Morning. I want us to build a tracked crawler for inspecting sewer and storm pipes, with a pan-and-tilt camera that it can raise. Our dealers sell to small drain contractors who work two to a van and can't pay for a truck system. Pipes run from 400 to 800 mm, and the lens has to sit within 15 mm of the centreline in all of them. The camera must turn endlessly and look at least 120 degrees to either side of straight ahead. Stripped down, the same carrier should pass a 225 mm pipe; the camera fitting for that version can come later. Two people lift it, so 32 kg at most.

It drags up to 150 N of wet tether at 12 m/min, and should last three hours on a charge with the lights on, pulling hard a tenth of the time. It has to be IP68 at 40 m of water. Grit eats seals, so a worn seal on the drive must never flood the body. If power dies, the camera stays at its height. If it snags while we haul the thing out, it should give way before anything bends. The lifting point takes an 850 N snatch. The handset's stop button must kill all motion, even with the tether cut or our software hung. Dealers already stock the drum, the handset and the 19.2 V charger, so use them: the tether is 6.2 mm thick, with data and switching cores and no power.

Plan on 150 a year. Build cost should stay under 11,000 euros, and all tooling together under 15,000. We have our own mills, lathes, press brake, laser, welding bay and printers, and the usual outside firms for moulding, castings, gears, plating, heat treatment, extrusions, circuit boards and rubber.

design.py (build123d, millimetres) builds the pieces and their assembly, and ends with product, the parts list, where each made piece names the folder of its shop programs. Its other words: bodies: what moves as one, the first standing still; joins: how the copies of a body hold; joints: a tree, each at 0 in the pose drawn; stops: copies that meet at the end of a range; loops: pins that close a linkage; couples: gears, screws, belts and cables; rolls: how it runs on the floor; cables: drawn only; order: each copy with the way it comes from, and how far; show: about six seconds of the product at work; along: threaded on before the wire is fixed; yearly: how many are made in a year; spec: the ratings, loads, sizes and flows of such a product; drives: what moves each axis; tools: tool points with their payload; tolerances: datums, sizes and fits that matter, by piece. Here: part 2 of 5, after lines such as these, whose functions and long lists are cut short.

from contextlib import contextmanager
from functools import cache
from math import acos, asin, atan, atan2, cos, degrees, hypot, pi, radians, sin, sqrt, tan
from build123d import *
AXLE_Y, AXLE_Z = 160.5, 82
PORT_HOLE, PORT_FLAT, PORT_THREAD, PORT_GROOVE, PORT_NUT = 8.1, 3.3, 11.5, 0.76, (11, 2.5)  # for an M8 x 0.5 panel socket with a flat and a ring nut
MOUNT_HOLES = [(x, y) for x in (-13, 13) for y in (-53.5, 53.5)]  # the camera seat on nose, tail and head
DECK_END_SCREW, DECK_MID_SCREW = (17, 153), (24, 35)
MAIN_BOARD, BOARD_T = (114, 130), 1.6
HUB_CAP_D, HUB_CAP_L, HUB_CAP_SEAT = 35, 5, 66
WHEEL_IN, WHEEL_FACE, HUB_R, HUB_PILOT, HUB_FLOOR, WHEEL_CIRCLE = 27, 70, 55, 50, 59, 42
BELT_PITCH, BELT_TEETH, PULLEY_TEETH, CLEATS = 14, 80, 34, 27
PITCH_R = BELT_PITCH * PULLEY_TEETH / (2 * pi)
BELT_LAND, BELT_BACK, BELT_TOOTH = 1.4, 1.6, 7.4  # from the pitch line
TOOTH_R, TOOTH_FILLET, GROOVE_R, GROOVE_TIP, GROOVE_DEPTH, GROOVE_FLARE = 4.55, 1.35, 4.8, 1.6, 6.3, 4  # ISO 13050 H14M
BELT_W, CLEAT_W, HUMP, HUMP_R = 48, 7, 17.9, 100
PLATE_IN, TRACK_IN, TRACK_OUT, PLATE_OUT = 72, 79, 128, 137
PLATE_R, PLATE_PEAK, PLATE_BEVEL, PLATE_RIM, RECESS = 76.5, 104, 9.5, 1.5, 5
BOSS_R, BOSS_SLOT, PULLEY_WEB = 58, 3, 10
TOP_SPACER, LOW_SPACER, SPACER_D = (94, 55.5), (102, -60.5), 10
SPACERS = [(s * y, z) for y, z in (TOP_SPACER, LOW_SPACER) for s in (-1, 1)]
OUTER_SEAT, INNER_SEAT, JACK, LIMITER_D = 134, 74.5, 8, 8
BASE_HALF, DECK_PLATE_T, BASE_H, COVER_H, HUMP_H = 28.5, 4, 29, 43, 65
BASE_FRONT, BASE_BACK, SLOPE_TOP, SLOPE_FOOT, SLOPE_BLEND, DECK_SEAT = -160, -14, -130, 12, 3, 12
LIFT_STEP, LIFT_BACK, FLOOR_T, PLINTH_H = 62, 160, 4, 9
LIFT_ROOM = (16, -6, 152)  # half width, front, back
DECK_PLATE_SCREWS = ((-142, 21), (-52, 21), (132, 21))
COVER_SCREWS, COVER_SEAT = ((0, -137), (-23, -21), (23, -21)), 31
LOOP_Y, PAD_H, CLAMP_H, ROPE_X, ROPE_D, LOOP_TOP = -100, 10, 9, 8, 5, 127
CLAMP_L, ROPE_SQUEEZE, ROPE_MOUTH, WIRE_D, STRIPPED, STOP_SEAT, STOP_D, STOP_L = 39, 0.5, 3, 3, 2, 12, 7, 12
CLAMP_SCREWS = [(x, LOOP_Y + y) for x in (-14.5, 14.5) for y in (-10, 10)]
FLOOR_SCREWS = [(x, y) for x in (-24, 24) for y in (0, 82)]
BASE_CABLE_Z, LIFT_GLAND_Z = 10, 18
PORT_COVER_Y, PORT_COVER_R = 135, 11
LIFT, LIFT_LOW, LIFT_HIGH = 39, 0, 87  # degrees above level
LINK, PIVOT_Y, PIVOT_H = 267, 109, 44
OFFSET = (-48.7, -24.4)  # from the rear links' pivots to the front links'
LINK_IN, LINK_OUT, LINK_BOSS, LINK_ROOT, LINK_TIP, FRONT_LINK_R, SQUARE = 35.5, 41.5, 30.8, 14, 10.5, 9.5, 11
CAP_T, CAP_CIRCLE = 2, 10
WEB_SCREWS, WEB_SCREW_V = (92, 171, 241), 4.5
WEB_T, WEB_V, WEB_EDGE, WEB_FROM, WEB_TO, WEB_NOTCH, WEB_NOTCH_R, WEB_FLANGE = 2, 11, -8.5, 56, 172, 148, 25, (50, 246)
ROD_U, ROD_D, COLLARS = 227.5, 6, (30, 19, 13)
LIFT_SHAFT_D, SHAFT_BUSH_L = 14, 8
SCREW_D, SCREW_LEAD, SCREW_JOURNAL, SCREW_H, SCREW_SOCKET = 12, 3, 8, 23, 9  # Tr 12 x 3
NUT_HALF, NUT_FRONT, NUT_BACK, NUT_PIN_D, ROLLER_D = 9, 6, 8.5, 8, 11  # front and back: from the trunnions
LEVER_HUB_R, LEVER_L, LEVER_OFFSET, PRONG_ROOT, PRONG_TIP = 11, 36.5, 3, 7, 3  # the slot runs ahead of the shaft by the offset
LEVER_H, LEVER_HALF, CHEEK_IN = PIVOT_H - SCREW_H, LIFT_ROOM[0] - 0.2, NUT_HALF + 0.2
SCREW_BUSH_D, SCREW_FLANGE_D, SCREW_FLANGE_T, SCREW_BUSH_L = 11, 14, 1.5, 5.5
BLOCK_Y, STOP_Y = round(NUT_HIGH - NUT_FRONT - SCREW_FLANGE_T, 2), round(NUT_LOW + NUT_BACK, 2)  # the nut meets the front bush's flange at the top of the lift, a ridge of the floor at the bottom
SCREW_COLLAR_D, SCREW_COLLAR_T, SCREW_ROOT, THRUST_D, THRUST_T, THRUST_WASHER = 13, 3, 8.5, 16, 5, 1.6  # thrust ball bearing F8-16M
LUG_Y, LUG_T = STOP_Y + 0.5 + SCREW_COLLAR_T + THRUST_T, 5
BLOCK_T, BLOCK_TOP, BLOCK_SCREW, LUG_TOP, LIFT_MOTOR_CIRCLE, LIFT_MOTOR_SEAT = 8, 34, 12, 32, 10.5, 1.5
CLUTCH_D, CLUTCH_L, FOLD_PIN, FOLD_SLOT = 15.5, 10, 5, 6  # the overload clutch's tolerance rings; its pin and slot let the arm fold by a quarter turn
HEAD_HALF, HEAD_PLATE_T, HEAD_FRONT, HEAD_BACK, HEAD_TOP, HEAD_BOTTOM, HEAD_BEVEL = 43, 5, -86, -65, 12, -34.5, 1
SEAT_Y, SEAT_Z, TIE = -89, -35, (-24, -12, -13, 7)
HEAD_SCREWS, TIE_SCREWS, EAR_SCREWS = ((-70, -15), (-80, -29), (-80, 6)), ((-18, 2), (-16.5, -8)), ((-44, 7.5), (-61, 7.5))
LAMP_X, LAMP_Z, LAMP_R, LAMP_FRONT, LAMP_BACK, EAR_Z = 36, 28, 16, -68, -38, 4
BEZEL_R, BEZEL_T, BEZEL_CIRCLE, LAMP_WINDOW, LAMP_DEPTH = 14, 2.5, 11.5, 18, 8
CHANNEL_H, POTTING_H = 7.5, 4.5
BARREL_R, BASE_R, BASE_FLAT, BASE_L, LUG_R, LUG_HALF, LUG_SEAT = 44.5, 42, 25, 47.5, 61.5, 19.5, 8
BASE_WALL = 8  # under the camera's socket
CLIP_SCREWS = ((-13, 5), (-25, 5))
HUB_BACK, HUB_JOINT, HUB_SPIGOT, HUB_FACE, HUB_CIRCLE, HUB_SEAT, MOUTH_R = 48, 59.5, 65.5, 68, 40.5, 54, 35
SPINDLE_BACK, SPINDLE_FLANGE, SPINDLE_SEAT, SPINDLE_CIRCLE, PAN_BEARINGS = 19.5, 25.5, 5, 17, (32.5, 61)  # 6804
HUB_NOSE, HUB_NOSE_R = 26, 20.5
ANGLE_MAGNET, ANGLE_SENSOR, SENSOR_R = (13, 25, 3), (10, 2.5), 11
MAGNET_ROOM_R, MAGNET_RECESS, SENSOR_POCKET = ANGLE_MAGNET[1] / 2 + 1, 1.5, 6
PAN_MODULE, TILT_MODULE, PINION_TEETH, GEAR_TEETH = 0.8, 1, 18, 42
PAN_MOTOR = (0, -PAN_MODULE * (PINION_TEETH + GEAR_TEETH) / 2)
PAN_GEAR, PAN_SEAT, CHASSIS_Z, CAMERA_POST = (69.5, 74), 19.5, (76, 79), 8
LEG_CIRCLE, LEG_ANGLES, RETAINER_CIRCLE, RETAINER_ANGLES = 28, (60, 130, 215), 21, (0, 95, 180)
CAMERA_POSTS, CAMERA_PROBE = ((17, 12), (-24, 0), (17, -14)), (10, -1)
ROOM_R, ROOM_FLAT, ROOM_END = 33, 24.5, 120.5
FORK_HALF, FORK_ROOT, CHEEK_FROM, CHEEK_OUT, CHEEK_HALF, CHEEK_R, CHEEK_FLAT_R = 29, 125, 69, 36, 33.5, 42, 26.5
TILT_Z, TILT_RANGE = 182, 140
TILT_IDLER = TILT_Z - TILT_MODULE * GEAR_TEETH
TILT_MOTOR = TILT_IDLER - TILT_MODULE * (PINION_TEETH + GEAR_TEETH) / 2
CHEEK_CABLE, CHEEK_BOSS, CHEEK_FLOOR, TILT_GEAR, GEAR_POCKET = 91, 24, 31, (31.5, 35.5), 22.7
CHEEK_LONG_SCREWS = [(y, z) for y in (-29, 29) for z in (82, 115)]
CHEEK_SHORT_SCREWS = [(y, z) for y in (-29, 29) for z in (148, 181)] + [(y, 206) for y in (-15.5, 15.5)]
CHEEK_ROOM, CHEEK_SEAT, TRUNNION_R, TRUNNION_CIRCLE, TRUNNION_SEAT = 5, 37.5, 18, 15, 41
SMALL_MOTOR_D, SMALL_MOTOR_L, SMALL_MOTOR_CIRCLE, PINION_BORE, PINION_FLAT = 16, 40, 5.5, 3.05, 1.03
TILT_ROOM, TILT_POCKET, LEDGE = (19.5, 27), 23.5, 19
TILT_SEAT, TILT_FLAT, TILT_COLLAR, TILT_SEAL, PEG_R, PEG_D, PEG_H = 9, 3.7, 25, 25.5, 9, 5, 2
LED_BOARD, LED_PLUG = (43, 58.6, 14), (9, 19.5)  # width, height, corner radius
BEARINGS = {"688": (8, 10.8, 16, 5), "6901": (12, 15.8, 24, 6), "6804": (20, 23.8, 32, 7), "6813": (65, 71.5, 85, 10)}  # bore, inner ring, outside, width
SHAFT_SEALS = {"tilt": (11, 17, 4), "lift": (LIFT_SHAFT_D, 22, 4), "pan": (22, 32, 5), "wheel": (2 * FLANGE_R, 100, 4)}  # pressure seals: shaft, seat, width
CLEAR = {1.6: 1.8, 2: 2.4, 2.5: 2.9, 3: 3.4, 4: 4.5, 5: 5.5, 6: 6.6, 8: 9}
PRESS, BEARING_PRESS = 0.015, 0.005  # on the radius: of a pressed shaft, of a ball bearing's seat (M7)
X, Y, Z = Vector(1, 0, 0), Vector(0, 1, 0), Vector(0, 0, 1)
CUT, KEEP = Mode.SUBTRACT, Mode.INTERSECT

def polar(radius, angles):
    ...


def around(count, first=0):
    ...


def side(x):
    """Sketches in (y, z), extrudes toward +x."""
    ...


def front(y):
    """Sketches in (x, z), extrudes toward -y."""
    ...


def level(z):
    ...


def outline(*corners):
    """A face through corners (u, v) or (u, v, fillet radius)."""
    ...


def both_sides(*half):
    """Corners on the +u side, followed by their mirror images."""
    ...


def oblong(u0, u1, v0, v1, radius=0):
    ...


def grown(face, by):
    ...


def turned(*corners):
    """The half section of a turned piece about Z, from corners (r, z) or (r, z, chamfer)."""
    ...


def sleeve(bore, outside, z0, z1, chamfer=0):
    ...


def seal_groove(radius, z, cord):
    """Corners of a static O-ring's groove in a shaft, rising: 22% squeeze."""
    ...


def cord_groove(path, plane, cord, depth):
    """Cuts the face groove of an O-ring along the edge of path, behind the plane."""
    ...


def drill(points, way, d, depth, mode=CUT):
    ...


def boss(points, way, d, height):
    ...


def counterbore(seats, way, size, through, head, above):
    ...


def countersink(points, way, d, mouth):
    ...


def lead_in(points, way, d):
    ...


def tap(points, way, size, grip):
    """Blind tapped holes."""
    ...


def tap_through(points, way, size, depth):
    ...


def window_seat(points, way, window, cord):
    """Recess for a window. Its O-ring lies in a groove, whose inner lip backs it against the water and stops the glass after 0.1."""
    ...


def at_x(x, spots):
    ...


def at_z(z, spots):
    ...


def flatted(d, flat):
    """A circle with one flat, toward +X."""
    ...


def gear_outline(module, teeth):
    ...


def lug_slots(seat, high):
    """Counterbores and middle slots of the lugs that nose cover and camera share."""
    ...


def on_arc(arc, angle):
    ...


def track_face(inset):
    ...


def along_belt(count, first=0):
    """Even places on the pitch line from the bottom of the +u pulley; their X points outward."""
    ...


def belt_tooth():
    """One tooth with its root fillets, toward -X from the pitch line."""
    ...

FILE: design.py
@cache
def make_track_belt():
    """Polyurethane, with steel cords and welded cleats."""
    high, half = AXLE_Z - PITCH_R, BELT_W / 2
    with BuildPart() as cleat:
        extrude(front(0) * outline((0, -half), (high - 2, -half), (high, 2.5 - half), (high, half - 2.5), (high - 2, half), (0, half)), CLEAT_W / 2, both=True)
    with BuildPart() as belt:
        with BuildSketch():
            add(track_face(-BELT_BACK))
            add(track_face(BELT_LAND), mode=CUT)
            with Locations(*[Pos(p) * Rot(0, 0, a) for p, a in along_belt(BELT_TEETH)]):
                add(belt_tooth())
        extrude(amount=half, both=True)
        with Locations(*[Pos(p) * Rot(0, 0, a) for p, a in along_belt(CLEATS, 13)]):
            add(cleat.part)
    return belt.part


def pulley_groove():
    """One groove, on +X: a round root, flared flanks, and tips that are rounded into the rim."""
    tip = round(PITCH_R - BELT_LAND, 2)
    root, flare, lean = tip - GROOVE_DEPTH, radians(GROOVE_FLARE), tan(radians(180 / PULLEY_TEETH))
    foot = GROOVE_R * tan(pi / 4 - flare / 2)
    mouth = foot + GROOVE_DEPTH * tan(flare)
    rim = sqrt(tip ** 2 - mouth ** 2) + 0.02
    half = [(tip + 2, mouth + 1.8), (rim - 1.8 * lean * 0.8, mouth + 1.8), (rim, foot + (rim - root) * tan(flare), GROOVE_TIP), (root, foot, GROOVE_R)]
    return outline(*half, *[(u, -v, *radius) for u, v, *radius in half[::-1]])


@cache
def make_pulley():
    tip, web, z0, z1 = round(PITCH_R - BELT_LAND, 2), WHEEL_FACE + PULLEY_WEB, TRACK_IN + 0.3, TRACK_OUT - 0.3
    bore = HUB_CAP_D / 2 + 1
    with BuildPart() as pulley:
        revolve(turned((bore, WHEEL_FACE), (HUB_PILOT + 0.1, WHEEL_FACE), (HUB_PILOT + 0.1, WHEEL_FACE - 2.5, 0.5), (BOSS_R, WHEEL_FACE - 2.5, 2), (BOSS_R, z0), (tip, z0),
                       (tip, z1), (BOSS_R, z1, 1), (BOSS_R, web), (bore, web)), Axis.Z)
        with BuildSketch(level(z0)):
            with PolarLocations(0, PULLEY_TEETH):
                add(pulley_groove())
        extrude(amount=z1 - z0, mode=CUT)
        drill(at_z(web, polar(WHEEL_CIRCLE, around(4, 45))), -Z, CLEAR[6], PULLEY_WEB)
    return pulley.part


def plate_face(inset):
    """The outline of the track's side plates."""
    centre = PLATE_PEAK - HUMP_R
    rise = degrees(atan2(centre, AXLE_Y) + asin((HUMP_R - PLATE_R) / hypot(centre, AXLE_Y)))
    arcs, edges = [((AXLE_Y, 0), PLATE_R - inset, -90, 90 - rise), ((0, centre), HUMP_R - inset, 90 - rise, 90 + rise), ((-AXLE_Y, 0), PLATE_R - inset, 90 + rise, 270)], []
    for arc, after in zip(arcs, arcs[1:] + arcs[:1]):
        edges += [Edge.make_three_point_arc(*[on_arc(arc, a) for a in (arc[2], (arc[2] + arc[3]) / 2, arc[3])]), Edge.make_line(on_arc(arc, arc[3]), on_arc(after, after[2]))]
    return Face(Wire(edges))


def side_plate(thick, bevel):
    """A blank with its bevel toward +Z."""
    with BuildPart() as plate:
        extrude(plate_face(0), thick - bevel)
        extrude(level(thick - bevel) * plate_face(0), bevel, taper=degrees(atan(PLATE_BEVEL / bevel)))
    return plate.part


def dog_bone(end, low, waist, peak, blend):
    """Two round ends on the axles, and a band between them that rises with the track."""
    with BuildSketch() as shape:
        add(outline((-AXLE_Y, low), (AXLE_Y, low), (AXLE_Y, waist), (0, peak, HUMP_R), (-AXLE_Y, waist)))
        with Locations((-AXLE_Y, 0), (AXLE_Y, 0)):
            Circle(end)
        fillet([v for v in shape.vertices() if 60 < abs(v.X) < AXLE_Y], blend)
    return shape.sketch


@cache
def make_outer_plate():
    """Its bevel keeps it clear of a pipe's wall, so that the cleats bear."""
    thick, seat = PLATE_OUT - TRACK_OUT, OUTER_SEAT - TRACK_OUT
    blank, recess = side_plate(thick, thick - PLATE_RIM), dog_bone(60, -50, 32, 64.5, 18) - dog_bone(25, -16, 3, 33.5, 20)
    with BuildPart() as plate:
        add(blank)
        extrude(level(thick) * recess, -RECESS, mode=CUT)
        plate_screws(seat)
    return plate.part


def plate_screws(seat):
    """Counterbores, over a steel sleeve that takes the screw's preload off the plastic."""
    drill(at_z(seat, SPACERS), Z, 12, seat)
    drill(at_z(seat, SPACERS), -Z, LIMITER_D, seat)


@cache
def make_inner_plate():
    """It carries the track's frame on the pulleys' bosses; the pulleys' rims, between it and the outer plate, hold the frame sideways.
    One seat is a slot, since the plate grows and shrinks more than the hull does."""
    thick, seat = TRACK_IN - PLATE_IN, TRACK_IN - INNER_SEAT
    blank = side_plate(thick, 4)
    with BuildPart() as plate:
        add(blank)
        drill([(-AXLE_Y, 0, 0)], Z, 2 * BOSS_R + 0.8, thick)
        with BuildSketch():
            with Locations((AXLE_Y, 0)):
                SlotCenterToCenter(BOSS_SLOT, 2 * BOSS_R + 0.8)
        extrude(amount=thick, mode=CUT)
        plate_screws(seat)
    return plate.part


@cache
def make_spacer():
    half = (TRACK_OUT - TRACK_IN) / 2
    with BuildPart() as spacer:
        revolve(turned((0, -half), (SPACER_D / 2, -half, 0.4), (SPACER_D / 2, half, 0.4), (0, half)), Axis.Z)
        for way in (-1, 1):
            tap([(0, 0, way * half)], -way * Z, 6, 11.5)
        tap_through([(0, SPACER_D / 2, 0)], -Y, 4, SPACER_D)
    return spacer.part


@cache
def make_top_shoe():
    """It straddles its spacers on two jack screws, which drop it by 2.8 or lift it by 9: 3 mm of the belt's length."""
    y, z = TOP_SPACER
    with BuildPart() as shoe:
        with BuildSketch():
            add(track_face(BELT_TOOTH))
            add(outline(*both_sides((y, z - 12), (y, z - 4), (y + 10, z - 4, 2), (y + 10, z + 50))), mode=KEEP)
            with Locations((-y, z - JACK), (y, z - JACK)):
                SlotOverall(4 * JACK, SPACER_D + 0.4, rotation=90, mode=CUT)
        extrude(amount=BELT_W / 2 + 0.3, both=True)
    return shoe.part


@cache
def make_skid():
    y, z = LOW_SPACER
    sole = BELT_TOOTH - PITCH_R
    with BuildPart() as skid:
        extrude(outline(*both_sides((y + 9, sole, 4), (y + 9, z + 3, 3), (y - 1, z + 13, 3))), BELT_W / 2 + 0.3, both=True)
        drill([(u, z, -BELT_W) for u in (-y, y)], Z, SPACER_D + 0.2, 2 * BELT_W)
    return skid.part


# ================================================================ arm base
FRONT_PIVOT = (PIVOT_Y + OFFSET[0], PIVOT_H + OFFSET[1])
BEZEL_SCREWS = polar(BEZEL_CIRCLE, around(4, 45))
BASE_SCREWS, LIFT_SCREWS = ({"end": [(s * DECK_END_SCREW[0], way * DECK_END_SCREW[1]) for s in (-1, 1)], "middle": [(s * DECK_MID_SCREW[0], way * DECK_MID_SCREW[1]) for s in (-1, 1)]} for way in (-1, 1))


def screw_pockets(screws, half):
    """Open toward the deck plates, down to the screws' seats."""
    for x, y in screws:
        extrude(level(DECK_SEAT) * oblong(x - 5.5 if x > 0 else x - 12, x + 12 if x > 0 else x + 5.5, y - half, y + half, 5.5), COVER_H, mode=CUT)
    drill(at_z(0, screws), Z, CLEAR[5], DECK_SEAT)


def deck_block():
    """Arm base and deck cover as one, with their sloped front."""
    with BuildPart() as block:
        extrude(side(0) * outline((BASE_FRONT, 0), (BASE_BACK, 0), (BASE_BACK, COVER_H), (SLOPE_TOP, COVER_H), (BASE_FRONT, SLOPE_FOOT, 2 * SLOPE_BLEND)), BASE_HALF, both=True)
        fillet([e for e in block.edges() if e.center().Z > 0 and e.center().Y < SLOPE_TOP + 1 and (abs(e.center().X) > 1 or e.center().Z > BASE_H)], SLOPE_BLEND)
    return block.part


@cache
def make_arm_base():
    """Four screws hold it, two before and two behind the lifting loop."""
    block = deck_block()
    with BuildPart() as base:
        add(block)
        split(bisect_by=level(BASE_H), keep=Keep.BOTTOM)
        extrude(level(5) * oblong(-17, 17, SLOPE_TOP + 2, BASE_BACK + 10, 6.5), BASE_H, mode=CUT)  # cable channel
        extrude(oblong(-BASE_HALF, BASE_HALF, BASE_FRONT, BASE_FRONT + 2), 6, mode=CUT)
        extrude(oblong(-4, 4, BASE_FRONT - 5, SLOPE_TOP + 8), BASE_CABLE_Z, mode=CUT)  # the harness is laid in from below
        drill([(0, BASE_FRONT, BASE_CABLE_Z)], Y, 8, 40)
        extrude(oblong(-8, 8, SLOPE_TOP + 2, SLOPE_TOP + 30, 4.5), 5, mode=CUT)  # its plug passes this window
        counterbore(at_z(DECK_SEAT, BASE_SCREWS["end"]), -Z, 5, DECK_SEAT, 10, BASE_H)
        screw_pockets(BASE_SCREWS["middle"], 6)
        tap(at_z(BASE_H, COVER_SCREWS), -Z, 4, 6)
        for way in (-1, 1):
            tap(at_x(way * BASE_HALF, DECK_PLATE_SCREWS[:2]), -way * X, 3, 4)
    return base.part


@cache
def make_deck_cover():
    block = deck_block()
    with BuildPart() as cover:
        add(block)
        split(bisect_by=level(BASE_H), keep=Keep.TOP)
        with BuildSketch(level(BASE_H)):
            with Locations(*[(x, LOOP_Y) for x in (-BASE_HALF, BASE_HALF)]):
                SlotOverall(7, 4.5)
            with Locations((0, BASE_BACK)):
                RectangleRounded(32, 40, 4.5)  # cable outlet
        extrude(amount=COVER_H, mode=CUT)
        counterbore(at_z(COVER_SEAT, COVER_SCREWS), -Z, 4, COVER_SEAT, 8, COVER_H)
        tap(at_z(COVER_H, CLAMP_SCREWS), -Z, 3, 6)
    return cover.part


def along_rope(way, width, start, end, radius=0):
    """A strip along one end of the rope, toward its stop."""
    return oblong(way * ROPE_X - width / 2, way * ROPE_X + width / 2, -way * start, -way * end, radius)


def stop_pocket(way):
    return along_rope(way, STOP_D + 1, STOP_SEAT, CLAMP_L, 1.5)


@cache
def make_loop_pad():
    with BuildPart() as pad:
        with BuildSketch():
            RectangleRounded(52, 40, 1.5)
            with Locations(*[(x, y - LOOP_Y) for x, y in CLAMP_SCREWS]):
                Circle(CLEAR[3] / 2, mode=CUT)
        extrude(amount=PAD_H)
        for way in (-1, 1):
            extrude(level(PAD_H) * stop_pocket(way), (ROPE_D - STOP_D) / 2 - 0.2, mode=CUT)
    return pad.part


@cache
def make_rope_clamp():
    """It squeezes the rope's jacket; the load goes from the stops to the shoulders of their pockets, and the rope leaves over a radius."""
    roof, end = ROPE_D - ROPE_SQUEEZE, CLAMP_L / 2
    with BuildPart() as clamp:
        with BuildSketch():
            RectangleRounded(36, CLAMP_L, 2)
            with Locations(*[(x, y - LOOP_Y) for x, y in CLAMP_SCREWS]):
                Circle(CLEAR[3] / 2, mode=CUT)
        extrude(amount=CLAMP_H)
        for way in (-1, 1):
            extrude(along_rope(way, ROPE_D + 0.2, -CLAMP_L, STRIPPED + 3, 2), roof, mode=CUT)
            extrude(along_rope(way, WIRE_D + 0.4, 0, CLAMP_L), roof, mode=CUT)
            extrude(stop_pocket(way), (ROPE_D + STOP_D) / 2 + 0.2, mode=CUT)
            mouth = outline((way * (end - 4), roof), (way * end, roof, ROPE_MOUTH), (way * end, CLAMP_H), (way * (end + 1), CLAMP_H), (way * (end + 1), 0), (way * (end - 4), 0))
            extrude(side(way * ROPE_X) * mouth, ROPE_D / 2 + 0.1, both=True, mode=CUT)
    return clamp.part


def lift_room():
    half, y0, y1 = LIFT_ROOM
    return outline(*both_sides((half, y0, 8.5), (half, y1, half)))


def lift_seal_path():
    return grown(lift_room(), 2.9)


@cache
def make_lift_housing():
    with BuildPart() as housing:
        profile = outline((BASE_BACK, FLOOR_T), (LIFT_BACK, FLOOR_T), (LIFT_BACK, COVER_H), (PORT_COVER_Y, HUMP_H), (LIFT_STEP, HUMP_H), (LIFT_STEP, COVER_H), (BASE_BACK, COVER_H))
        extrude(side(0) * profile, BASE_HALF, both=True)
        fillet([e for e in housing.edges().filter_by(Axis.Y) if e.center().Z > HUMP_H - 1], 5)
        extrude(level(FLOOR_T) * lift_room(), COVER_H - FLOOR_T - 4, mode=CUT)
        extrude(level(FLOOR_T) * oblong(-LIFT_ROOM[0], LIFT_ROOM[0], PIVOT_Y, PORT_COVER_Y + 8, 8.5), PIVOT_H + 4 - FLOOR_T, mode=CUT)
        extrude(level(FLOOR_T) * oblong(-LIFT_ROOM[0], LIFT_ROOM[0], LIFT_STEP + 6, PIVOT_Y + 22, 8.5), PIVOT_H + LEVER_HUB_R + 4 - FLOOR_T, mode=CUT)
        cord_groove(lift_seal_path(), level(FLOOR_T + 1.55), 2, 1.55)
        screw_pockets(LIFT_SCREWS["middle"], 8)
        counterbore(at_z(DECK_SEAT, LIFT_SCREWS["end"]), -Z, 5, DECK_SEAT, 10, HUMP_H)
        tap(at_z(FLOOR_T, FLOOR_SCREWS), Z, 3, 6)
        tap_through([(0, BASE_BACK, LIFT_GLAND_Z)], Y, 12, 9)
        for way in (-1, 1):
            face = way * BASE_HALF
            _, seat, width = SHAFT_SEALS["lift"]
            drill([(face, PIVOT_Y, PIVOT_H)], -way * X, LIFT_SHAFT_D + 2, BASE_HALF)
            drill([(face, PIVOT_Y, PIVOT_H)], -way * X, seat, width)
            lead_in([(face, PIVOT_Y, PIVOT_H)], -way * X, seat)
            lead_in([(face - way * width, PIVOT_Y, PIVOT_H)], -way * X, LIFT_SHAFT_D + 2)
            tap(at_x(face, DECK_PLATE_SCREWS[2:]), -way * X, 3, 4)
            tap(at_x(face, [FRONT_PIVOT]), -way * X, 4, 5.8)
            tap([(face, PORT_COVER_Y + y, PIVOT_H + z) for y, z in polar(7.5, around(3, 90))], -way * X, 3, 4)
            drill([(face, PORT_COVER_Y, PIVOT_H)], -way * X, 4.2, BASE_HALF - 12)  # grease port
            drill([(face, PORT_COVER_Y, PIVOT_H)], -way * X, 8.8, 1.15)  # O-ring 5 x 1.5
    return housing.part


@cache
def make_lift_floor():
    """Its lug takes the lead screw's thrust, the arm's weight through a ball bearing; the ridge on the lug's foot stops the nut, and the plinth carries the motor's block."""
    half, inside, foot = LIFT_ROOM[0], grown(lift_room(), -0.2), NUT_HALF - 0.5
    with BuildPart() as floor:
        extrude(oblong(-BASE_HALF, BASE_HALF, BASE_BACK, LIFT_BACK), FLOOR_T)
        for start, thick, high in ((BLOCK_Y - BLOCK_T, BLOCK_T, PLINTH_H), (LUG_Y, LUG_T, LUG_TOP)):
            extrude(inside & oblong(-half, half, start, start + thick), high)
        extrude(oblong(-foot, foot, STOP_Y, LUG_Y), SCREW_H - THRUST_D / 2 - 0.5)
        fillet([e for e in floor.edges().filter_by(Axis.Z) if abs(e.center().Y - LUG_Y) < 0.01 and abs(e.center().X) < NUT_HALF], 2.6)
        extrude(oblong(-foot, foot, STOP_Y, STOP_Y + SCREW_COLLAR_T), SCREW_H - SCREW_COLLAR_D / 2 - 0.5)
        extrude(level(FLOOR_T) * oblong(-5, 5, BLOCK_Y - BLOCK_T, BLOCK_Y), PLINTH_H, mode=CUT)  # passes the sensor's lead
        drill([(0, LUG_Y, SCREW_H)], Y, SCREW_BUSH_D, LUG_T)
        drill(at_z(0, LIFT_SCREWS["middle"] + LIFT_SCREWS["end"]), Z, CLEAR[5], FLOOR_T)
        drill(at_z(0, FLOOR_SCREWS), Z, CLEAR[3], FLOOR_T)
        countersink(at_z(0, FLOOR_SCREWS), Z, CLEAR[3], 6.72)
        tap([(x, BLOCK_Y - BLOCK_T / 2, PLINTH_H) for x in (-BLOCK_SCREW, BLOCK_SCREW)], -Z, 4, 5)
    return floor.part


@cache
def make_motor_block():
    """Carries the lift's gearmotor and the lead screw's front bush in one bore."""
    low, high = PLINTH_H - SCREW_H, BLOCK_TOP - SCREW_H
    with BuildPart() as block:
        extrude(oblong(-15.5, 15.5, low, high), -BLOCK_T)
        drill([(0, 0, 0)], -Z, SCREW_BUSH_D, BLOCK_T)
        lead_in([(0, 0, 0)], -Z, SCREW_BUSH_D)
        counterbore(at_z(-LIFT_MOTOR_SEAT, polar(LIFT_MOTOR_CIRCLE, around(4, 45))), -Z, 2.5, BLOCK_T, 4.8, LIFT_MOTOR_SEAT)
        drill([(x, high, -BLOCK_T / 2) for x in (-BLOCK_SCREW, BLOCK_SCREW)], -Y, CLEAR[4], high - low)
    return block.part


@cache
def make_lift_lever():
    """X runs down its slot and Y forward; the nut lies between its two cheeks, with a roller in the slot of each.
    Two tolerance rings in its bore lift the arm and slip at 22 N m, so that a jammed arm folds when the tether is hauled in, with or without power, unless it lies near level.
    The shaft's pin lies against one end of the hub's slot: it pulls the arm down, and marks the place that the arm is lifted back to. The slot's other end
    is a quarter turn away, so that an upright arm folds down to level."""
    slot, neck = ROLLER_D / 2 + 0.03, LEVER_H - ROLLER_D / 2 - 0.5
    fore, aft, wall = LEVER_OFFSET + slot, LEVER_OFFSET - slot, FOLD_PIN / 2 + 0.02
    folded, pin = [Vector(*way) for way in polar(1, (LIFT - 90, LIFT))]
    with BuildPart() as lever:
        cheek = outline((-LEVER_HUB_R, -LEVER_HUB_R, LEVER_HUB_R), (LEVER_H, -LEVER_HUB_R, 10), (LEVER_L, aft - PRONG_TIP, 1.5), (LEVER_L, aft, 0.8), (neck, aft, slot), (neck, fore, slot),
                        (LEVER_L, fore, 0.8), (LEVER_L, fore + PRONG_TIP, 1.5), (LEVER_H, fore + PRONG_ROOT, 10), (0, LEVER_HUB_R), (-LEVER_HUB_R, LEVER_HUB_R, LEVER_HUB_R))
        extrude(cheek, LEVER_HALF, both=True)
        with BuildSketch():
            add(oblong(0, LEVER_L + 1, -LEVER_L, LEVER_L))
            Circle(LEVER_HUB_R, mode=CUT)
        extrude(amount=CHEEK_IN, both=True, mode=CUT)
        drill([(0, 0, -LEVER_HALF)], Z, LIFT_SHAFT_D, 2 * LEVER_HALF)
        for way in (-1, 1):
            drill([(0, 0, way * LEVER_HALF)], -way * Z, CLUTCH_D, CLUTCH_L)
            lead_in([(0, 0, way * LEVER_HALF)], -way * Z, CLUTCH_D)
        extrude(Plane(pin * -wall, folded, pin) * oblong(-wall, 2 * LEVER_HUB_R, -FOLD_SLOT / 2, FOLD_SLOT / 2, FOLD_PIN / 2), 2 * LEVER_HUB_R, dir=pin, mode=CUT)
    return lever.part


@cache
def make_nut_roller():
    """Shut in between the nut and the housing's wall."""
    with BuildPart() as roller:
        revolve(sleeve(NUT_PIN_D + 0.05, ROLLER_D, NUT_HALF + 0.1, LEVER_HALF, 0.3), Axis.Z)
    return roller.part


@cache
def make_lift_shaft():
    """Ground and hard-chromed under its seals and the clutch's rings. The seals go on last, from outside, over a fitting sleeve."""
    radius, end = LIFT_SHAFT_D / 2 - 0.02, LINK_OUT - 0.2
    with BuildPart() as shaft:
        revolve(turned((0, -end), (radius, -end, 0.4), (radius, end, 0.4), (0, end)), Axis.Z)
        with BuildSketch(level(LINK_BOSS), level(-LINK_OUT)):
            Circle(LIFT_SHAFT_D)
            Rectangle(SQUARE - 0.04, SQUARE - 0.04, mode=CUT)
        extrude(amount=LINK_OUT - LINK_BOSS, mode=CUT)
        for way in (-1, 1):
            tap([(0, 0, way * end)], -way * Z, 4, 8)
        drill([(0, -LIFT_SHAFT_D / 2, 0)], Y, 5, LIFT_SHAFT_D)
    return shaft.part


@cache
def make_shaft_cap():
    with BuildPart() as cap:
        revolve(turned((CLEAR[4] / 2, 0), (LINK_ROOT - 0.5, 0), (LINK_ROOT - 0.5, CAP_T, 0.4), (CLEAR[4] / 2, CAP_T)), Axis.Z)
        drill(at_z(0, polar(CAP_CIRCLE, around(4))), Z, CLEAR[3], CAP_T)
    return cap.part


@cache
def make_port_cover():
    """Closes the lift drive's grease port; its stub backs the O-ring against the water outside."""
    with BuildPart() as cover:
        revolve(turned((0, -1), (2.5, -1), (2.5, 0), (PORT_COVER_R, 0), (PORT_COVER_R, CAP_T, 0.4), (0, CAP_T)), Axis.Z)
        drill(at_z(0, polar(7.5, around(3, 90))), Z, CLEAR[3], CAP_T)
    return cover.part


@cache
def make_deck_plate():
    with BuildPart() as plate:
        edge = outline((BASE_FRONT + 1, 1, 2), (LIFT_BACK, 1, 3), (LIFT_BACK, BASE_H, 3), (48, BASE_H, 1), (46, DECK_SEAT, 4.5), (4, DECK_SEAT, 4.5), (-10, BASE_H, 2), (-144, BASE_H, 2), (BASE_FRONT + 1, SLOPE_FOOT + 1, 2))
        extrude(edge, DECK_PLATE_T)
        drill(at_z(0, DECK_PLATE_SCREWS), Z, CLEAR[3], DECK_PLATE_T)
        drill(at_z(0, [FRONT_PIVOT]), Z, 4.1, DECK_PLATE_T)
    return plate.part


# ================================================================ links (X along the link, Z across the crawler)
@cache
def make_rear_link():
    with BuildPart() as link:
        lean = asin((LINK_ROOT - LINK_TIP) / LINK)
        with BuildSketch(level(LINK_IN)):
            Circle(LINK_ROOT)
            with Locations((LINK, 0)):
                Circle(LINK_TIP)
            add(outline(*[(u + r * sin(lean), way * r * cos(lean)) for u, r, way in ((0, LINK_ROOT, -1), (LINK, LINK_TIP, -1), (LINK, LINK_TIP, 1), (0, LINK_ROOT, 1))]))
        extrude(amount=LINK_OUT - LINK_IN)
        boss([(0, 0, LINK_BOSS)], Z, 2 * LINK_ROOT, LINK_IN - LINK_BOSS)
        extrude(level(LINK_BOSS) * oblong(-SQUARE / 2, SQUARE / 2, -SQUARE / 2, SQUARE / 2), LINK_OUT, mode=CUT)
        drill([(LINK, 0, LINK_OUT)], -Z, 10, LINK_OUT)
        lead_in([(LINK, 0, LINK_OUT)], -Z, 10)
        drill([(u, v, LINK_OUT) for u in (37, *WEB_SCREWS) for v in (-WEB_SCREW_V, WEB_SCREW_V)], -Z, CLEAR[3], LINK_OUT)
        tap(at_z(LINK_OUT, polar(CAP_CIRCLE, around(4))), -Z, 3, 6)
    return link.part


@cache
def make_front_link():
    with BuildPart() as link:
        with BuildSketch(level(LINK_IN)):
            with Locations((LINK / 2, 0)):
                SlotCenterToCenter(LINK, 2 * FRONT_LINK_R)
        extrude(amount=LINK_OUT - LINK_IN)
        drill([(u, 0, LINK_OUT) for u in (0, LINK)], -Z, 10, LINK_OUT)
        lead_in([(u, 0, LINK_OUT) for u in (0, LINK)], -Z, 10)
        drill([(ROD_U, 0, LINK_OUT)], -Z, CLEAR[4], LINK_OUT)
    return link.part


WEB_FLAT = WEB_V - 2 * WEB_T - 1.5  # the top edge of the flanges where they run on past the bend


@cache
def make_web():
    u0, u1 = WEB_FLANGE
    with BuildPart() as web:
        channel = both_sides((LINK_IN, WEB_EDGE), (LINK_IN, WEB_V, 2 * WEB_T), (1, WEB_V), (1, WEB_V - WEB_T), (LINK_IN - WEB_T, WEB_V - WEB_T, WEB_T), (LINK_IN - WEB_T, WEB_EDGE))
        for way in (-1, 1):
            half = [(way * c[0] if abs(c[0]) > 1 else 0, *c[1:]) for c in channel[:6]]
            extrude(Plane((WEB_FROM, 0, 0), Z, -X) * outline(*half), WEB_TO - WEB_FROM, dir=X)
            extrude(level(way * (LINK_IN - WEB_T / 2)) * oblong(u0, u1, WEB_EDGE, WEB_FLAT, 2), WEB_T / 2, both=True)
        drill([(WEB_NOTCH + WEB_NOTCH_R, 0, 0)], Y, 2 * WEB_NOTCH_R, WEB_V)
        drill([(u, -WEB_SCREW_V, -LINK_IN) for u in WEB_SCREWS], Z, CLEAR[3], 2 * LINK_IN)
    return web.part


@cache
def make_cross_rod():
    with BuildPart() as rod:
        revolve(turned((0, -LINK_IN), (ROD_D / 2, -LINK_IN, 0.2), (ROD_D / 2, LINK_IN, 0.2), (0, LINK_IN)), Axis.Z)
        for way in (-1, 1):
            tap([(0, 0, way * LINK_IN)], -way * Z, 4, 9)
    return rod.part


@cache
def make_rod_collar():
    with BuildPart() as collar:
        revolve(turned((ROD_D / 2 + 0.025, -2, 0.3), (6.5, -2, 0.8), (6.5, 2, 0.8), (ROD_D / 2 + 0.025, 2, 0.3)), Axis.Z)
        tap_through([(0, 0, 0)], Y, 2, 6.5)
    return collar.part


@cache
def make_pivot_pin():
    with BuildPart() as pin:  # 8 f7
        revolve(turned((2, LINK_IN - 1.7), (6, LINK_IN - 1.7, 0.4), (6, LINK_IN - 0.2), (3.98, LINK_IN - 0.2), (3.98, HEAD_HALF, 0.3), (2, HEAD_HALF)), Axis.Z)
    return pin.part


@cache
def make_pivot_sleeve():
    foot = BASE_HALF + DECK_PLATE_T
    with BuildPart() as pivot:  # 8 f7
        revolve(turned((2.05, foot), (7, foot, 0.3), (7, LINK_IN - 0.2), (3.98, LINK_IN - 0.2), (3.98, LINK_OUT + 0.2, 0.3), (2.05, LINK_OUT + 0.2)), Axis.Z)
    return pivot.part


# ================================================================ head
@cache
def make_head_plate():
    with BuildPart() as plate:
        edge = outline((HEAD_FRONT, HEAD_BOTTOM, 1.5), (-43, HEAD_BOTTOM, 8), (11, -6.7, 11), (11, HEAD_TOP, 11), (LAMP_BACK + 0.5, HEAD_TOP, 1), (LAMP_BACK + 0.5, EAR_Z - 1.6, 1.6),
                       (LAMP_FRONT - 0.5, EAR_Z - 1.6, 1.6), (LAMP_FRONT - 0.5, HEAD_TOP, 1), (HEAD_FRONT, HEAD_TOP, 1.5))
        extrude(edge, HEAD_PLATE_T)
        drill(at_z(0, HEAD_SCREWS + TIE_SCREWS), Z, CLEAR[4], HEAD_PLATE_T)
        drill(at_z(0, [(0, 0), OFFSET]), Z, 4.1, HEAD_PLATE_T)
    return plate.part

@cache
def make_head_tie():
    """Joins the head plates, and lies just clear of the rear links when they stand upright."""
    with BuildPart() as tie:
        extrude(side(0) * oblong(*TIE, 2), HEAD_HALF, both=True)
        for way in (-1, 1):
            tap(at_x(way * HEAD_HALF, TIE_SCREWS), -way * X, 4, 7)
    return tie.part


@cache
def make_head_block():
    top, foot = SEAT_Z + LUG_R - 2, SEAT_Z - LUG_R + 2
    with BuildPart() as block:
        extrude(side(0) * outline((HEAD_FRONT, HEAD_BOTTOM), (HEAD_BACK, HEAD_BOTTOM), (HEAD_BACK, 0), (LAMP_BACK, 0), (LAMP_BACK, HEAD_TOP), (HEAD_FRONT, HEAD_TOP)), HEAD_HALF, both=True)
        chamfer(block.edges().filter_by(Axis.Z).group_by(Axis.Y)[0], HEAD_BEVEL)
        tongue = outline((SEAT_Y, foot), (SEAT_Y + 13.5, foot), (HEAD_BACK - 2, HEAD_BOTTOM - 8), (HEAD_BACK - 2, HEAD_BOTTOM), (LAMP_FRONT - 6, HEAD_TOP), (LAMP_FRONT - 6, top), (SEAT_Y, top))
        with BuildPart() as mount:
            extrude(side(0) * tongue, HEAD_HALF - HEAD_BEVEL, both=True)
            seen = both_sides((LUG_HALF + 1, foot, 4), (BASE_FLAT - 1, HEAD_BOTTOM - 40), (BASE_FLAT - 1, HEAD_BOTTOM, 6.5), (HEAD_HALF, HEAD_BOTTOM), (HEAD_HALF, HEAD_TOP), (LUG_HALF, HEAD_TOP, 6.5), (LUG_HALF, top, 4))
            extrude(front(0) * outline(*seen), 100, mode=KEEP)
        for way in (-1, 1):
            extrude(front(HEAD_FRONT) * oblong(way * (BASE_FLAT - 1), way * (HEAD_HALF + 1), foot, top), 5, mode=CUT)
            tap(at_x(way * HEAD_HALF, HEAD_SCREWS), -way * X, 4, 7)
            tap(at_x(way * HEAD_HALF, EAR_SCREWS), -way * X, 3, 7)
        tap([(x, SEAT_Y, SEAT_Z + z) for x, z in MOUNT_HOLES], Y, 5, 8)
        extrude(front(SEAT_Y) * oblong(-8, 8, SEAT_Z - 8, 2, 6.5), -30, mode=CUT)  # room for the camera's angled plug and its cable
    return block.part


def wire_channel():
    return oblong(-LAMP_X - 4, LAMP_X + 4, LAMP_FRONT + 9, LAMP_BACK - 9, 3.5)


@cache
def make_lamp_bar():
    wide, top = LAMP_X + LAMP_R, LAMP_Z + LAMP_R
    with BuildPart() as bar:
        extrude(front(LAMP_BACK) * outline(*both_sides((HEAD_HALF, HEAD_TOP), (HEAD_HALF, EAR_Z), (wide, EAR_Z, 1), (wide, top, LAMP_R))), LAMP_BACK - LAMP_FRONT)
        extrude(side(0) * outline((LAMP_BACK, top - 7), (LAMP_BACK, top), (LAMP_BACK - 12, top)), wide, both=True, mode=CUT)
        extrude(level(HEAD_TOP) * wire_channel(), CHANNEL_H, mode=CUT)
        tap([(0, LAMP_BACK, LAMP_Z - 1)], -Y, 12, 13)
        drill([(0, LAMP_BACK - 14, HEAD_TOP)], Z, 6, 12)
        for way in (-1, 1):
            window_seat([(way * LAMP_X, LAMP_FRONT, LAMP_Z)], Y, LAMP_WINDOW, 1.5)
            tap([(way * LAMP_X + x, LAMP_FRONT, LAMP_Z + z) for x, z in BEZEL_SCREWS], Y, 2.5, 3.5)
            drill([(way * LAMP_X, LAMP_FRONT, LAMP_Z)], Y, 13, LAMP_DEPTH)
            drill([(way * LAMP_X, LAMP_FRONT, LAMP_Z - 3)], Y, 4.2, LAMP_DEPTH + 8)
            drill([(way * LAMP_X, LAMP_FRONT + LAMP_DEPTH + 5, HEAD_TOP)], Z, 4.2, LAMP_Z - HEAD_TOP - 2)
            drill(at_x(way * wide, EAR_SCREWS), -way * X, CLEAR[3], wide - HEAD_HALF)
    return bar.part


@cache
def make_lamp_bezel():
    with BuildPart() as bezel:
        revolve(turned((7.2, 0), (BEZEL_R, 0), (BEZEL_R, BEZEL_T, 0.4), (7.2, BEZEL_T, 1)), Axis.Z)
        drill(at_z(0, BEZEL_SCREWS), Z, CLEAR[2.5], BEZEL_T)
    return bezel.part


# ================================================================ camera
SPINDLE_SCREWS, HUB_SCREWS = polar(SPINDLE_CIRCLE, around(4, 45)), polar(HUB_CIRCLE, around(6))
TRUNNION_SCREWS = polar(TRUNNION_CIRCLE, around(6, 30))


@cache
def make_camera_base():
    slope_end, d_hole = 30, flatted(PORT_HOLE, PORT_FLAT)
    with BuildPart() as base:
        revolve(turned((0, 0), (LUG_R, 0), (LUG_R, 13), (BASE_R + 5, slope_end), (0, slope_end)), Axis.Z)
        extrude(oblong(-LUG_HALF, LUG_HALF, -LUG_R - 1, LUG_R + 1), slope_end, mode=KEEP)
        boss([(0, 0, 0)], Z, 2 * BASE_R, BASE_L)
        fillet([e for e in base.edges().filter_by(Axis.Z) if abs(abs(e.center().X) - LUG_HALF) < 0.01 and abs(e.center().Y) < BASE_R], 4.5)
        for way in (-1, 1):
            flare = outline((way * BASE_FLAT, -1), (way * BASE_FLAT, slope_end + 1, 8), (way * (BASE_R + 1), BASE_L - 4), (way * (BASE_R + 1), -1))
            extrude(front(0) * flare, BASE_R, both=True, mode=CUT)
            tap(at_x(way * BASE_FLAT, CLIP_SCREWS), -way * X, 2.5, 4.5)
        lug_slots(LUG_SEAT, slope_end)
        drill([(0, 0, BASE_L)], -Z, 44, BASE_L - SPINDLE_BACK)
        lead_in([(0, 0, BASE_L)], -Z, 44)
        drill([(0, 0, SPINDLE_BACK)], -Z, 26.8, 1.15)  # O-ring 23 x 1.5
        drill([(0, 0, SPINDLE_BACK)], -Z, 20, SPINDLE_BACK - BASE_WALL)
        extrude(Plane((0, 0, 0), Y, Z) * d_hole, BASE_WALL, mode=CUT)
        counterbore(at_z(SPINDLE_SEAT, SPINDLE_SCREWS), Z, 3, SPINDLE_BACK - SPINDLE_SEAT, 6.5, SPINDLE_SEAT)
    return base.part


def clip_outline():
    return outline((-30, -2.5, 1.5), (-8, -2.5, 1.5), (-8, 16, 1.5), (-30, 16, 1.5))


@cache
def make_camera_clip():
    """Guides the camera onto the head's tongue."""
    with BuildPart() as clip:
        extrude(clip_outline(), 1.5)
        drill(at_z(0, CLIP_SCREWS), Z, CLEAR[2.5], 1.5)
    return clip.part


@cache
def make_pan_spindle():
    """Its pilot backs the base's O-ring, and the shaft seal runs on its ground, hard-chromed shoulder; the pan gear is pressed on its knurled end, and holds the bearings."""
    knurl, land = PAN_SEAT / 2 + PRESS, SHAFT_SEALS["pan"][0] / 2
    with BuildPart() as spindle:
        revolve(turned((6.25, SPINDLE_BACK - 1), (11.4, SPINDLE_BACK - 1), (11.4, SPINDLE_BACK), (21.97, SPINDLE_BACK, 0.4), (21.97, SPINDLE_FLANGE), (land, SPINDLE_FLANGE), (land, PAN_BEARINGS[0] - 1),
                       (land - 0.4, PAN_BEARINGS[0]), (10, PAN_BEARINGS[0]), (10, HUB_FACE - 0.5), (knurl, HUB_FACE), (knurl, PAN_GEAR[1], 0.4), (6.25, PAN_GEAR[1], 0.3)), Axis.Z)
        tap_through(at_z(SPINDLE_BACK, SPINDLE_SCREWS), Z, 3, SPINDLE_FLANGE - SPINDLE_BACK)
    return spindle.part


def bearing_spacer(bore, outside):
    with BuildPart() as spacer:
        revolve(sleeve(bore, outside, PAN_BEARINGS[0] + BEARINGS["6804"][3], PAN_BEARINGS[1], 0.2), Axis.Z)
    return spacer.part


@cache
def make_inner_bearing_spacer():
    return bearing_spacer(20.1, 23.4)


@cache
def make_outer_bearing_spacer():
    return bearing_spacer(28, 31.9)


@cache
def make_pan_hub():
    """Its nose reaches into the camera's base, so that the bearings stand well apart; a collar backs the shaft seal against the water."""
    spigot, (land, seat, width) = MOUTH_R - 0.03, SHAFT_SEALS["pan"]
    with BuildPart() as hub:
        revolve(turned((seat / 2, HUB_NOSE, 0.5), (HUB_NOSE_R, HUB_NOSE, 0.5), (HUB_NOSE_R, HUB_BACK), (BARREL_R, HUB_BACK, 0.6), (BARREL_R, HUB_JOINT, 0.3), (spigot, HUB_JOINT),
                       *seal_groove(spigot, HUB_JOINT + 2.8, 2), (spigot, HUB_SPIGOT, 0.5), (23.8, HUB_SPIGOT), (23.8, HUB_FACE), (16 - BEARING_PRESS, HUB_FACE, 0.3), (16 - BEARING_PRESS, PAN_BEARINGS[0]),
                       (13.5, PAN_BEARINGS[0]), (13.5, PAN_BEARINGS[0] - 0.4), (land / 2 + 0.3, PAN_BEARINGS[0] - 0.4), (land / 2 + 0.3, HUB_NOSE + width), (seat / 2, HUB_NOSE + width)), Axis.Z)
        with BuildSketch(level(HUB_BACK)):
            with PolarLocations(HUB_CIRCLE + 4, 6):
                SlotCenterToCenter(8, 6.5)
        extrude(amount=HUB_SEAT - HUB_BACK, mode=CUT)
        drill(at_z(HUB_SEAT, HUB_SCREWS), Z, CLEAR[3], HUB_JOINT - HUB_SEAT)
        tap(at_z(HUB_FACE, polar(RETAINER_CIRCLE, RETAINER_ANGLES)), -Z, 2.5, 5)
        tap(at_z(HUB_SPIGOT, polar(LEG_CIRCLE, LEG_ANGLES)), -Z, 3, 6.5)
    return hub.part


@cache
def make_bearing_plate():
    with BuildPart() as plate:
        with BuildSketch():
            Circle(24)
            Circle(14, mode=CUT)
            with Locations(*polar(RETAINER_CIRCLE, RETAINER_ANGLES)):
                Circle(CLEAR[2.5] / 2, mode=CUT)
        extrude(amount=1)
    return plate.part


def small_gear(module, teeth, z0, z1, bore):
    with BuildPart() as gear:
        extrude(level(z0) * gear_outline(module, teeth), z1 - z0)
        extrude(level(z0) * bore, z1 - z0, mode=CUT)
    return gear.part


@cache
def make_pan_gear():
    """Stands still on the spindle; the pinion walks round it."""
    with BuildPart() as gear:
        extrude(level(PAN_GEAR[0]) * gear_outline(PAN_MODULE, GEAR_TEETH), PAN_GEAR[1] - PAN_GEAR[0])
        boss([(0, 0, HUB_FACE)], Z, 23, PAN_GEAR[0] - HUB_FACE)
        drill([(0, 0, HUB_FACE)], Z, PAN_SEAT, PAN_GEAR[1])
    return gear.part


@cache
def make_pan_pinion():
    """The flat carries the torque; retaining compound keeps it on the shaft."""
    return small_gear(PAN_MODULE, PINION_TEETH, *PAN_GEAR, flatted(PINION_BORE, PINION_FLAT))


@cache
def make_tilt_pinion():
    return small_gear(TILT_MODULE, PINION_TEETH, *TILT_GEAR, flatted(PINION_BORE, PINION_FLAT))


@cache
def make_tilt_idler():
    """It turns as far as the head does, and its spigot carries the angle sensor's magnet."""
    bore, _, thick = ANGLE_MAGNET
    with BuildPart() as gear:
        extrude(level(TILT_GEAR[0]) * gear_outline(TILT_MODULE, GEAR_TEETH), TILT_GEAR[1] - TILT_GEAR[0])
        revolve(turned((0, TILT_GEAR[1]), (bore / 2 + 0.04, TILT_GEAR[1]), (bore / 2 + 0.04, TILT_GEAR[1] + thick, 0.3), (0, TILT_GEAR[1] + thick)), Axis.Z)
        drill([(0, 0, TILT_GEAR[0])], Z, 10.1, TILT_GEAR[1])
    return gear.part


@cache
def make_tilt_gear():
    """It slides on the shaft's flat, and the cheek cover shuts it in."""
    return small_gear(TILT_MODULE, GEAR_TEETH, *TILT_GEAR, flatted(TILT_SEAT, TILT_FLAT))


def barrel_room(inset=0):
    """Round, with a flat behind the drive cheek."""
    with BuildSketch() as room:
        Circle(ROOM_R - inset)
        add(oblong(ROOM_FLAT - inset, BARREL_R, -BARREL_R, BARREL_R), mode=CUT)
        fillet([v for v in room.vertices() if v.X > 0], 10.5 - inset)
    return room.sketch


@cache
def make_camera_chassis():
    z0, z1 = CHASSIS_Z
    disc, motor_screws = barrel_room(0.5), [(PAN_MOTOR[0] + x, PAN_MOTOR[1]) for x in (-SMALL_MOTOR_CIRCLE, SMALL_MOTOR_CIRCLE)]
    with BuildPart() as chassis:
        extrude(level(z0) * disc, z1 - z0)
        boss(at_z(HUB_SPIGOT, polar(LEG_CIRCLE, LEG_ANGLES)), Z, 7, z0 - HUB_SPIGOT)
        drill(at_z(HUB_SPIGOT, polar(LEG_CIRCLE, LEG_ANGLES)), Z, CLEAR[3], z1)
        drill([(0, 0, z0)], Z, 2 * MAGNET_ROOM_R, MAGNET_RECESS)  # for the angle sensor's magnet
        drill([(0, 0, z0)], Z, 6.1, z1 - z0)
        drill(at_z(z0, [PAN_MOTOR]), Z, 6.1, z1 - z0)
        drill(at_z(z0, motor_screws), Z, CLEAR[2], z1 - z0)
        tap_through(at_z(z0, CAMERA_POSTS), Z, 2.5, z1 - z0)
    return chassis.part


def camera_board_outline():
    disc = barrel_room(1.5)
    with BuildSketch() as board:
        add(disc)
        add(oblong(-9.5, 9.5, PAN_MOTOR[1] - 20, PAN_MOTOR[1] + 9.5, 9), mode=CUT)
    return board.sketch


@cache
def make_camera_board():
    edge = camera_board_outline()
    with BuildPart() as board:
        extrude(edge, BOARD_T)
        drill(at_z(0, CAMERA_POSTS), Z, 2.7, BOARD_T)
        drill([(0, 0, 0)], Z, 6, BOARD_T)
    return board.part


def cheek_tip(way, x0, x1):
    """Cuts the cone that ends a cheek, about the tilt axis."""
    section = outline((x0 - 20, CHEEK_R), (x0, CHEEK_R), (x1, CHEEK_FLAT_R), (x1 + 1, CHEEK_FLAT_R), (x1 + 1, 70), (x0 - 20, 70))
    cone = Solid.revolve(section, 180, Axis.X)
    add(Pos(0, 0, TILT_Z) * Rot(0, 0, 90 - 90 * way) * cone, mode=CUT)


@cache
def make_barrel():
    """With the right cheek of the fork."""
    end, room = TILT_Z + CHEEK_R + 1, barrel_room()
    with BuildPart() as barrel:
        revolve(turned((0, HUB_SPIGOT + 0.3), (MOUTH_R, HUB_SPIGOT + 0.3), (MOUTH_R, HUB_JOINT, 0.6), (BARREL_R, HUB_JOINT), (BARREL_R, end), (0, end)), Axis.Z)
        extrude(level(CHEEK_FROM) * oblong(FORK_HALF, BARREL_R, -BARREL_R, BARREL_R), end, mode=CUT)
        fork = both_sides((BARREL_R + 1, FORK_ROOT - BARREL_R - 1 + 32), (BARREL_R + 1, end), (1, end))
        extrude(side(-FORK_HALF) * outline(fork[0], fork[1], fork[-2], fork[-1], (-32, FORK_ROOT), (32, FORK_ROOT)), 2 * FORK_HALF, mode=CUT)
        cheek_tip(-1, FORK_HALF + 2, BARREL_R)
        extrude(level(HUB_SPIGOT) * room, ROOM_END - HUB_SPIGOT, mode=CUT)
        tap(at_z(HUB_JOINT, HUB_SCREWS), Z, 3, 4.5)
        for z, d in ((TILT_MOTOR, 20), (CHEEK_CABLE, 10)):
            drill([(FORK_HALF, 0, z)], -X, d, 10)
            drill([(FORK_HALF, 0, z)], -X, d + 2.3, 2)
            lead_in([(FORK_HALF, 0, z)], -X, d + 2.3)
        tap(at_x(FORK_HALF, CHEEK_LONG_SCREWS), -X, 3, 3.5)
        counterbore([(-TRUNNION_SEAT, y, TILT_Z + z) for y, z in TRUNNION_SCREWS], X, 3, TRUNNION_SEAT - FORK_HALF, 6.5, 6)
    return barrel.part


def gear_pocket():
    return oblong(-GEAR_POCKET, GEAR_POCKET, CHEEK_CABLE - 13, TILT_Z + GEAR_POCKET, GEAR_POCKET)


def cheek_seal_path():
    return grown(gear_pocket(), 2.2)


@cache
def make_drive_cheek():
    """The left cheek: it houses the tilt gears and carries their motor."""
    motor_screws = [(y, TILT_MOTOR) for y in (-SMALL_MOTOR_CIRCLE, SMALL_MOTOR_CIRCLE)]
    with BuildPart() as cheek:
        extrude(side(FORK_HALF) * oblong(-CHEEK_HALF, CHEEK_HALF, CHEEK_FROM + 0.2, TILT_Z + CHEEK_R + 1), CHEEK_OUT - FORK_HALF)
        cheek_tip(1, CHEEK_OUT + 1, BARREL_R)
        for z, d in ((TILT_Z, 2 * TRUNNION_R), (TILT_MOTOR, 19.9), (CHEEK_CABLE, 9.9)):
            boss([(CHEEK_BOSS, 0, z)], X, d, FORK_HALF - CHEEK_BOSS)
        extrude(side(CHEEK_FLOOR) * gear_pocket(), CHEEK_OUT, mode=CUT)
        boss([(CHEEK_FLOOR, 0, TILT_IDLER)], X, 10, TILT_GEAR[1] - CHEEK_FLOOR)
        cord_groove(cheek_seal_path(), side(CHEEK_OUT), 1.5, 1.15)
        for z, d in ((TILT_Z, 11.5), (TILT_MOTOR, 6.1), (CHEEK_CABLE, 6.1)):
            drill([(CHEEK_BOSS, 0, z)], X, d, CHEEK_OUT)
        _, seat, width = SHAFT_SEALS["tilt"]
        drill([(CHEEK_BOSS, 0, TILT_Z)], X, seat, TILT_SEAL + width - CHEEK_BOSS)
        lead_in([(CHEEK_BOSS, 0, TILT_Z)], X, seat)
        counterbore(at_x(CHEEK_BOSS + 4, motor_screws), -X, 2, 4, 4.2, 4)
        drill(at_x(FORK_HALF, CHEEK_LONG_SCREWS), X, CLEAR[3], CHEEK_OUT)
        tap_through(at_x(FORK_HALF, CHEEK_SHORT_SCREWS), X, 3, CHEEK_OUT)
    return cheek.part


@cache
def make_cheek_cover():
    with BuildPart() as cover:
        section = outline((CHEEK_OUT, -CHEEK_HALF), (CHEEK_OUT + 1, -CHEEK_HALF), (BARREL_R, -18), (BARREL_R, 18), (CHEEK_OUT + 1, CHEEK_HALF), (CHEEK_OUT, CHEEK_HALF))
        extrude(level(CHEEK_FROM + 0.2) * section, TILT_Z + CHEEK_R - CHEEK_FROM + 1)
        cheek_tip(1, CHEEK_OUT + 1, BARREL_R)
        extrude(front(0) * outline((CHEEK_OUT + 3, CHEEK_FROM), (BARREL_R + 0.2, CHEEK_FROM), (BARREL_R + 0.2, CHEEK_FROM + 5.7)), CHEEK_HALF, both=True, mode=CUT)
        extrude(side(CHEEK_OUT) * oblong(-8, 8, CHEEK_CABLE - 8, TILT_Z + 8, 6.5), CHEEK_ROOM, mode=CUT)  # cable way
        extrude(side(CHEEK_OUT) * oblong(-MAGNET_ROOM_R, 17.5, TILT_IDLER - MAGNET_ROOM_R, TILT_IDLER + MAGNET_ROOM_R, 6.5), SENSOR_POCKET, mode=CUT)  # for the angle sensor and its magnet
        counterbore(at_x(CHEEK_SEAT, CHEEK_LONG_SCREWS + CHEEK_SHORT_SCREWS), -X, 3, 2, 6.2, 8)
    return cover.part


@cache
def make_trunnion():
    """Its peg stops the head just beyond its range, before the cable is wound up."""
    with BuildPart() as trunnion:
        revolve(turned((0, CHEEK_BOSS), (TRUNNION_R, CHEEK_BOSS, 0.4), (TRUNNION_R, FORK_HALF), (0, FORK_HALF)), Axis.Z)
        boss([(0, PEG_R, CHEEK_BOSS)], -Z, PEG_D, PEG_H)
        tap_through(at_z(CHEEK_BOSS, TRUNNION_SCREWS), Z, 3, FORK_HALF - CHEEK_BOSS)
    return trunnion.part


@cache
def make_tilt_bush():
    """Shut in between the floor of its seat and the cheek."""
    with BuildPart() as bush:
        revolve(sleeve(2 * TRUNNION_R + 0.18, 2 * TRUNNION_R + 4.08, TILT_POCKET, FORK_HALF - 0.1, 0.3), Axis.Z)
    return bush.part


@cache
def make_tilt_shaft():
    """Its knurled end is pressed into the housing, over an O-ring under the collar; the seal's land is ground and hard-chromed."""
    knurl, seat = TILT_SEAT / 2 + PRESS, TILT_SEAT / 2 - 0.03
    with BuildPart() as shaft:
        revolve(turned((2.5, TILT_ROOM[0], 0.4), (knurl, TILT_ROOM[0], 0.3), (knurl, TILT_POCKET), (8, TILT_POCKET), (8, TILT_COLLAR), (5.5, TILT_COLLAR), (5.5, TILT_GEAR[0] - 1.2),
                       (5, TILT_GEAR[0]), (seat, TILT_GEAR[0]), (seat, TILT_GEAR[1], 0.3), (2.5, TILT_GEAR[1], 0.4)), Axis.Z)
        extrude(level(TILT_GEAR[0]) * oblong(TILT_FLAT - 0.02, TILT_SEAT, -TILT_SEAT, TILT_SEAT), TILT_GEAR[1], mode=CUT)
    return shaft.part


def led_board_outline(by=0):
    wide, high, corner = LED_BOARD
    return oblong(-wide / 2 - by, wide / 2 + by, -high / 2 - by, high / 2 + by, corner + by)
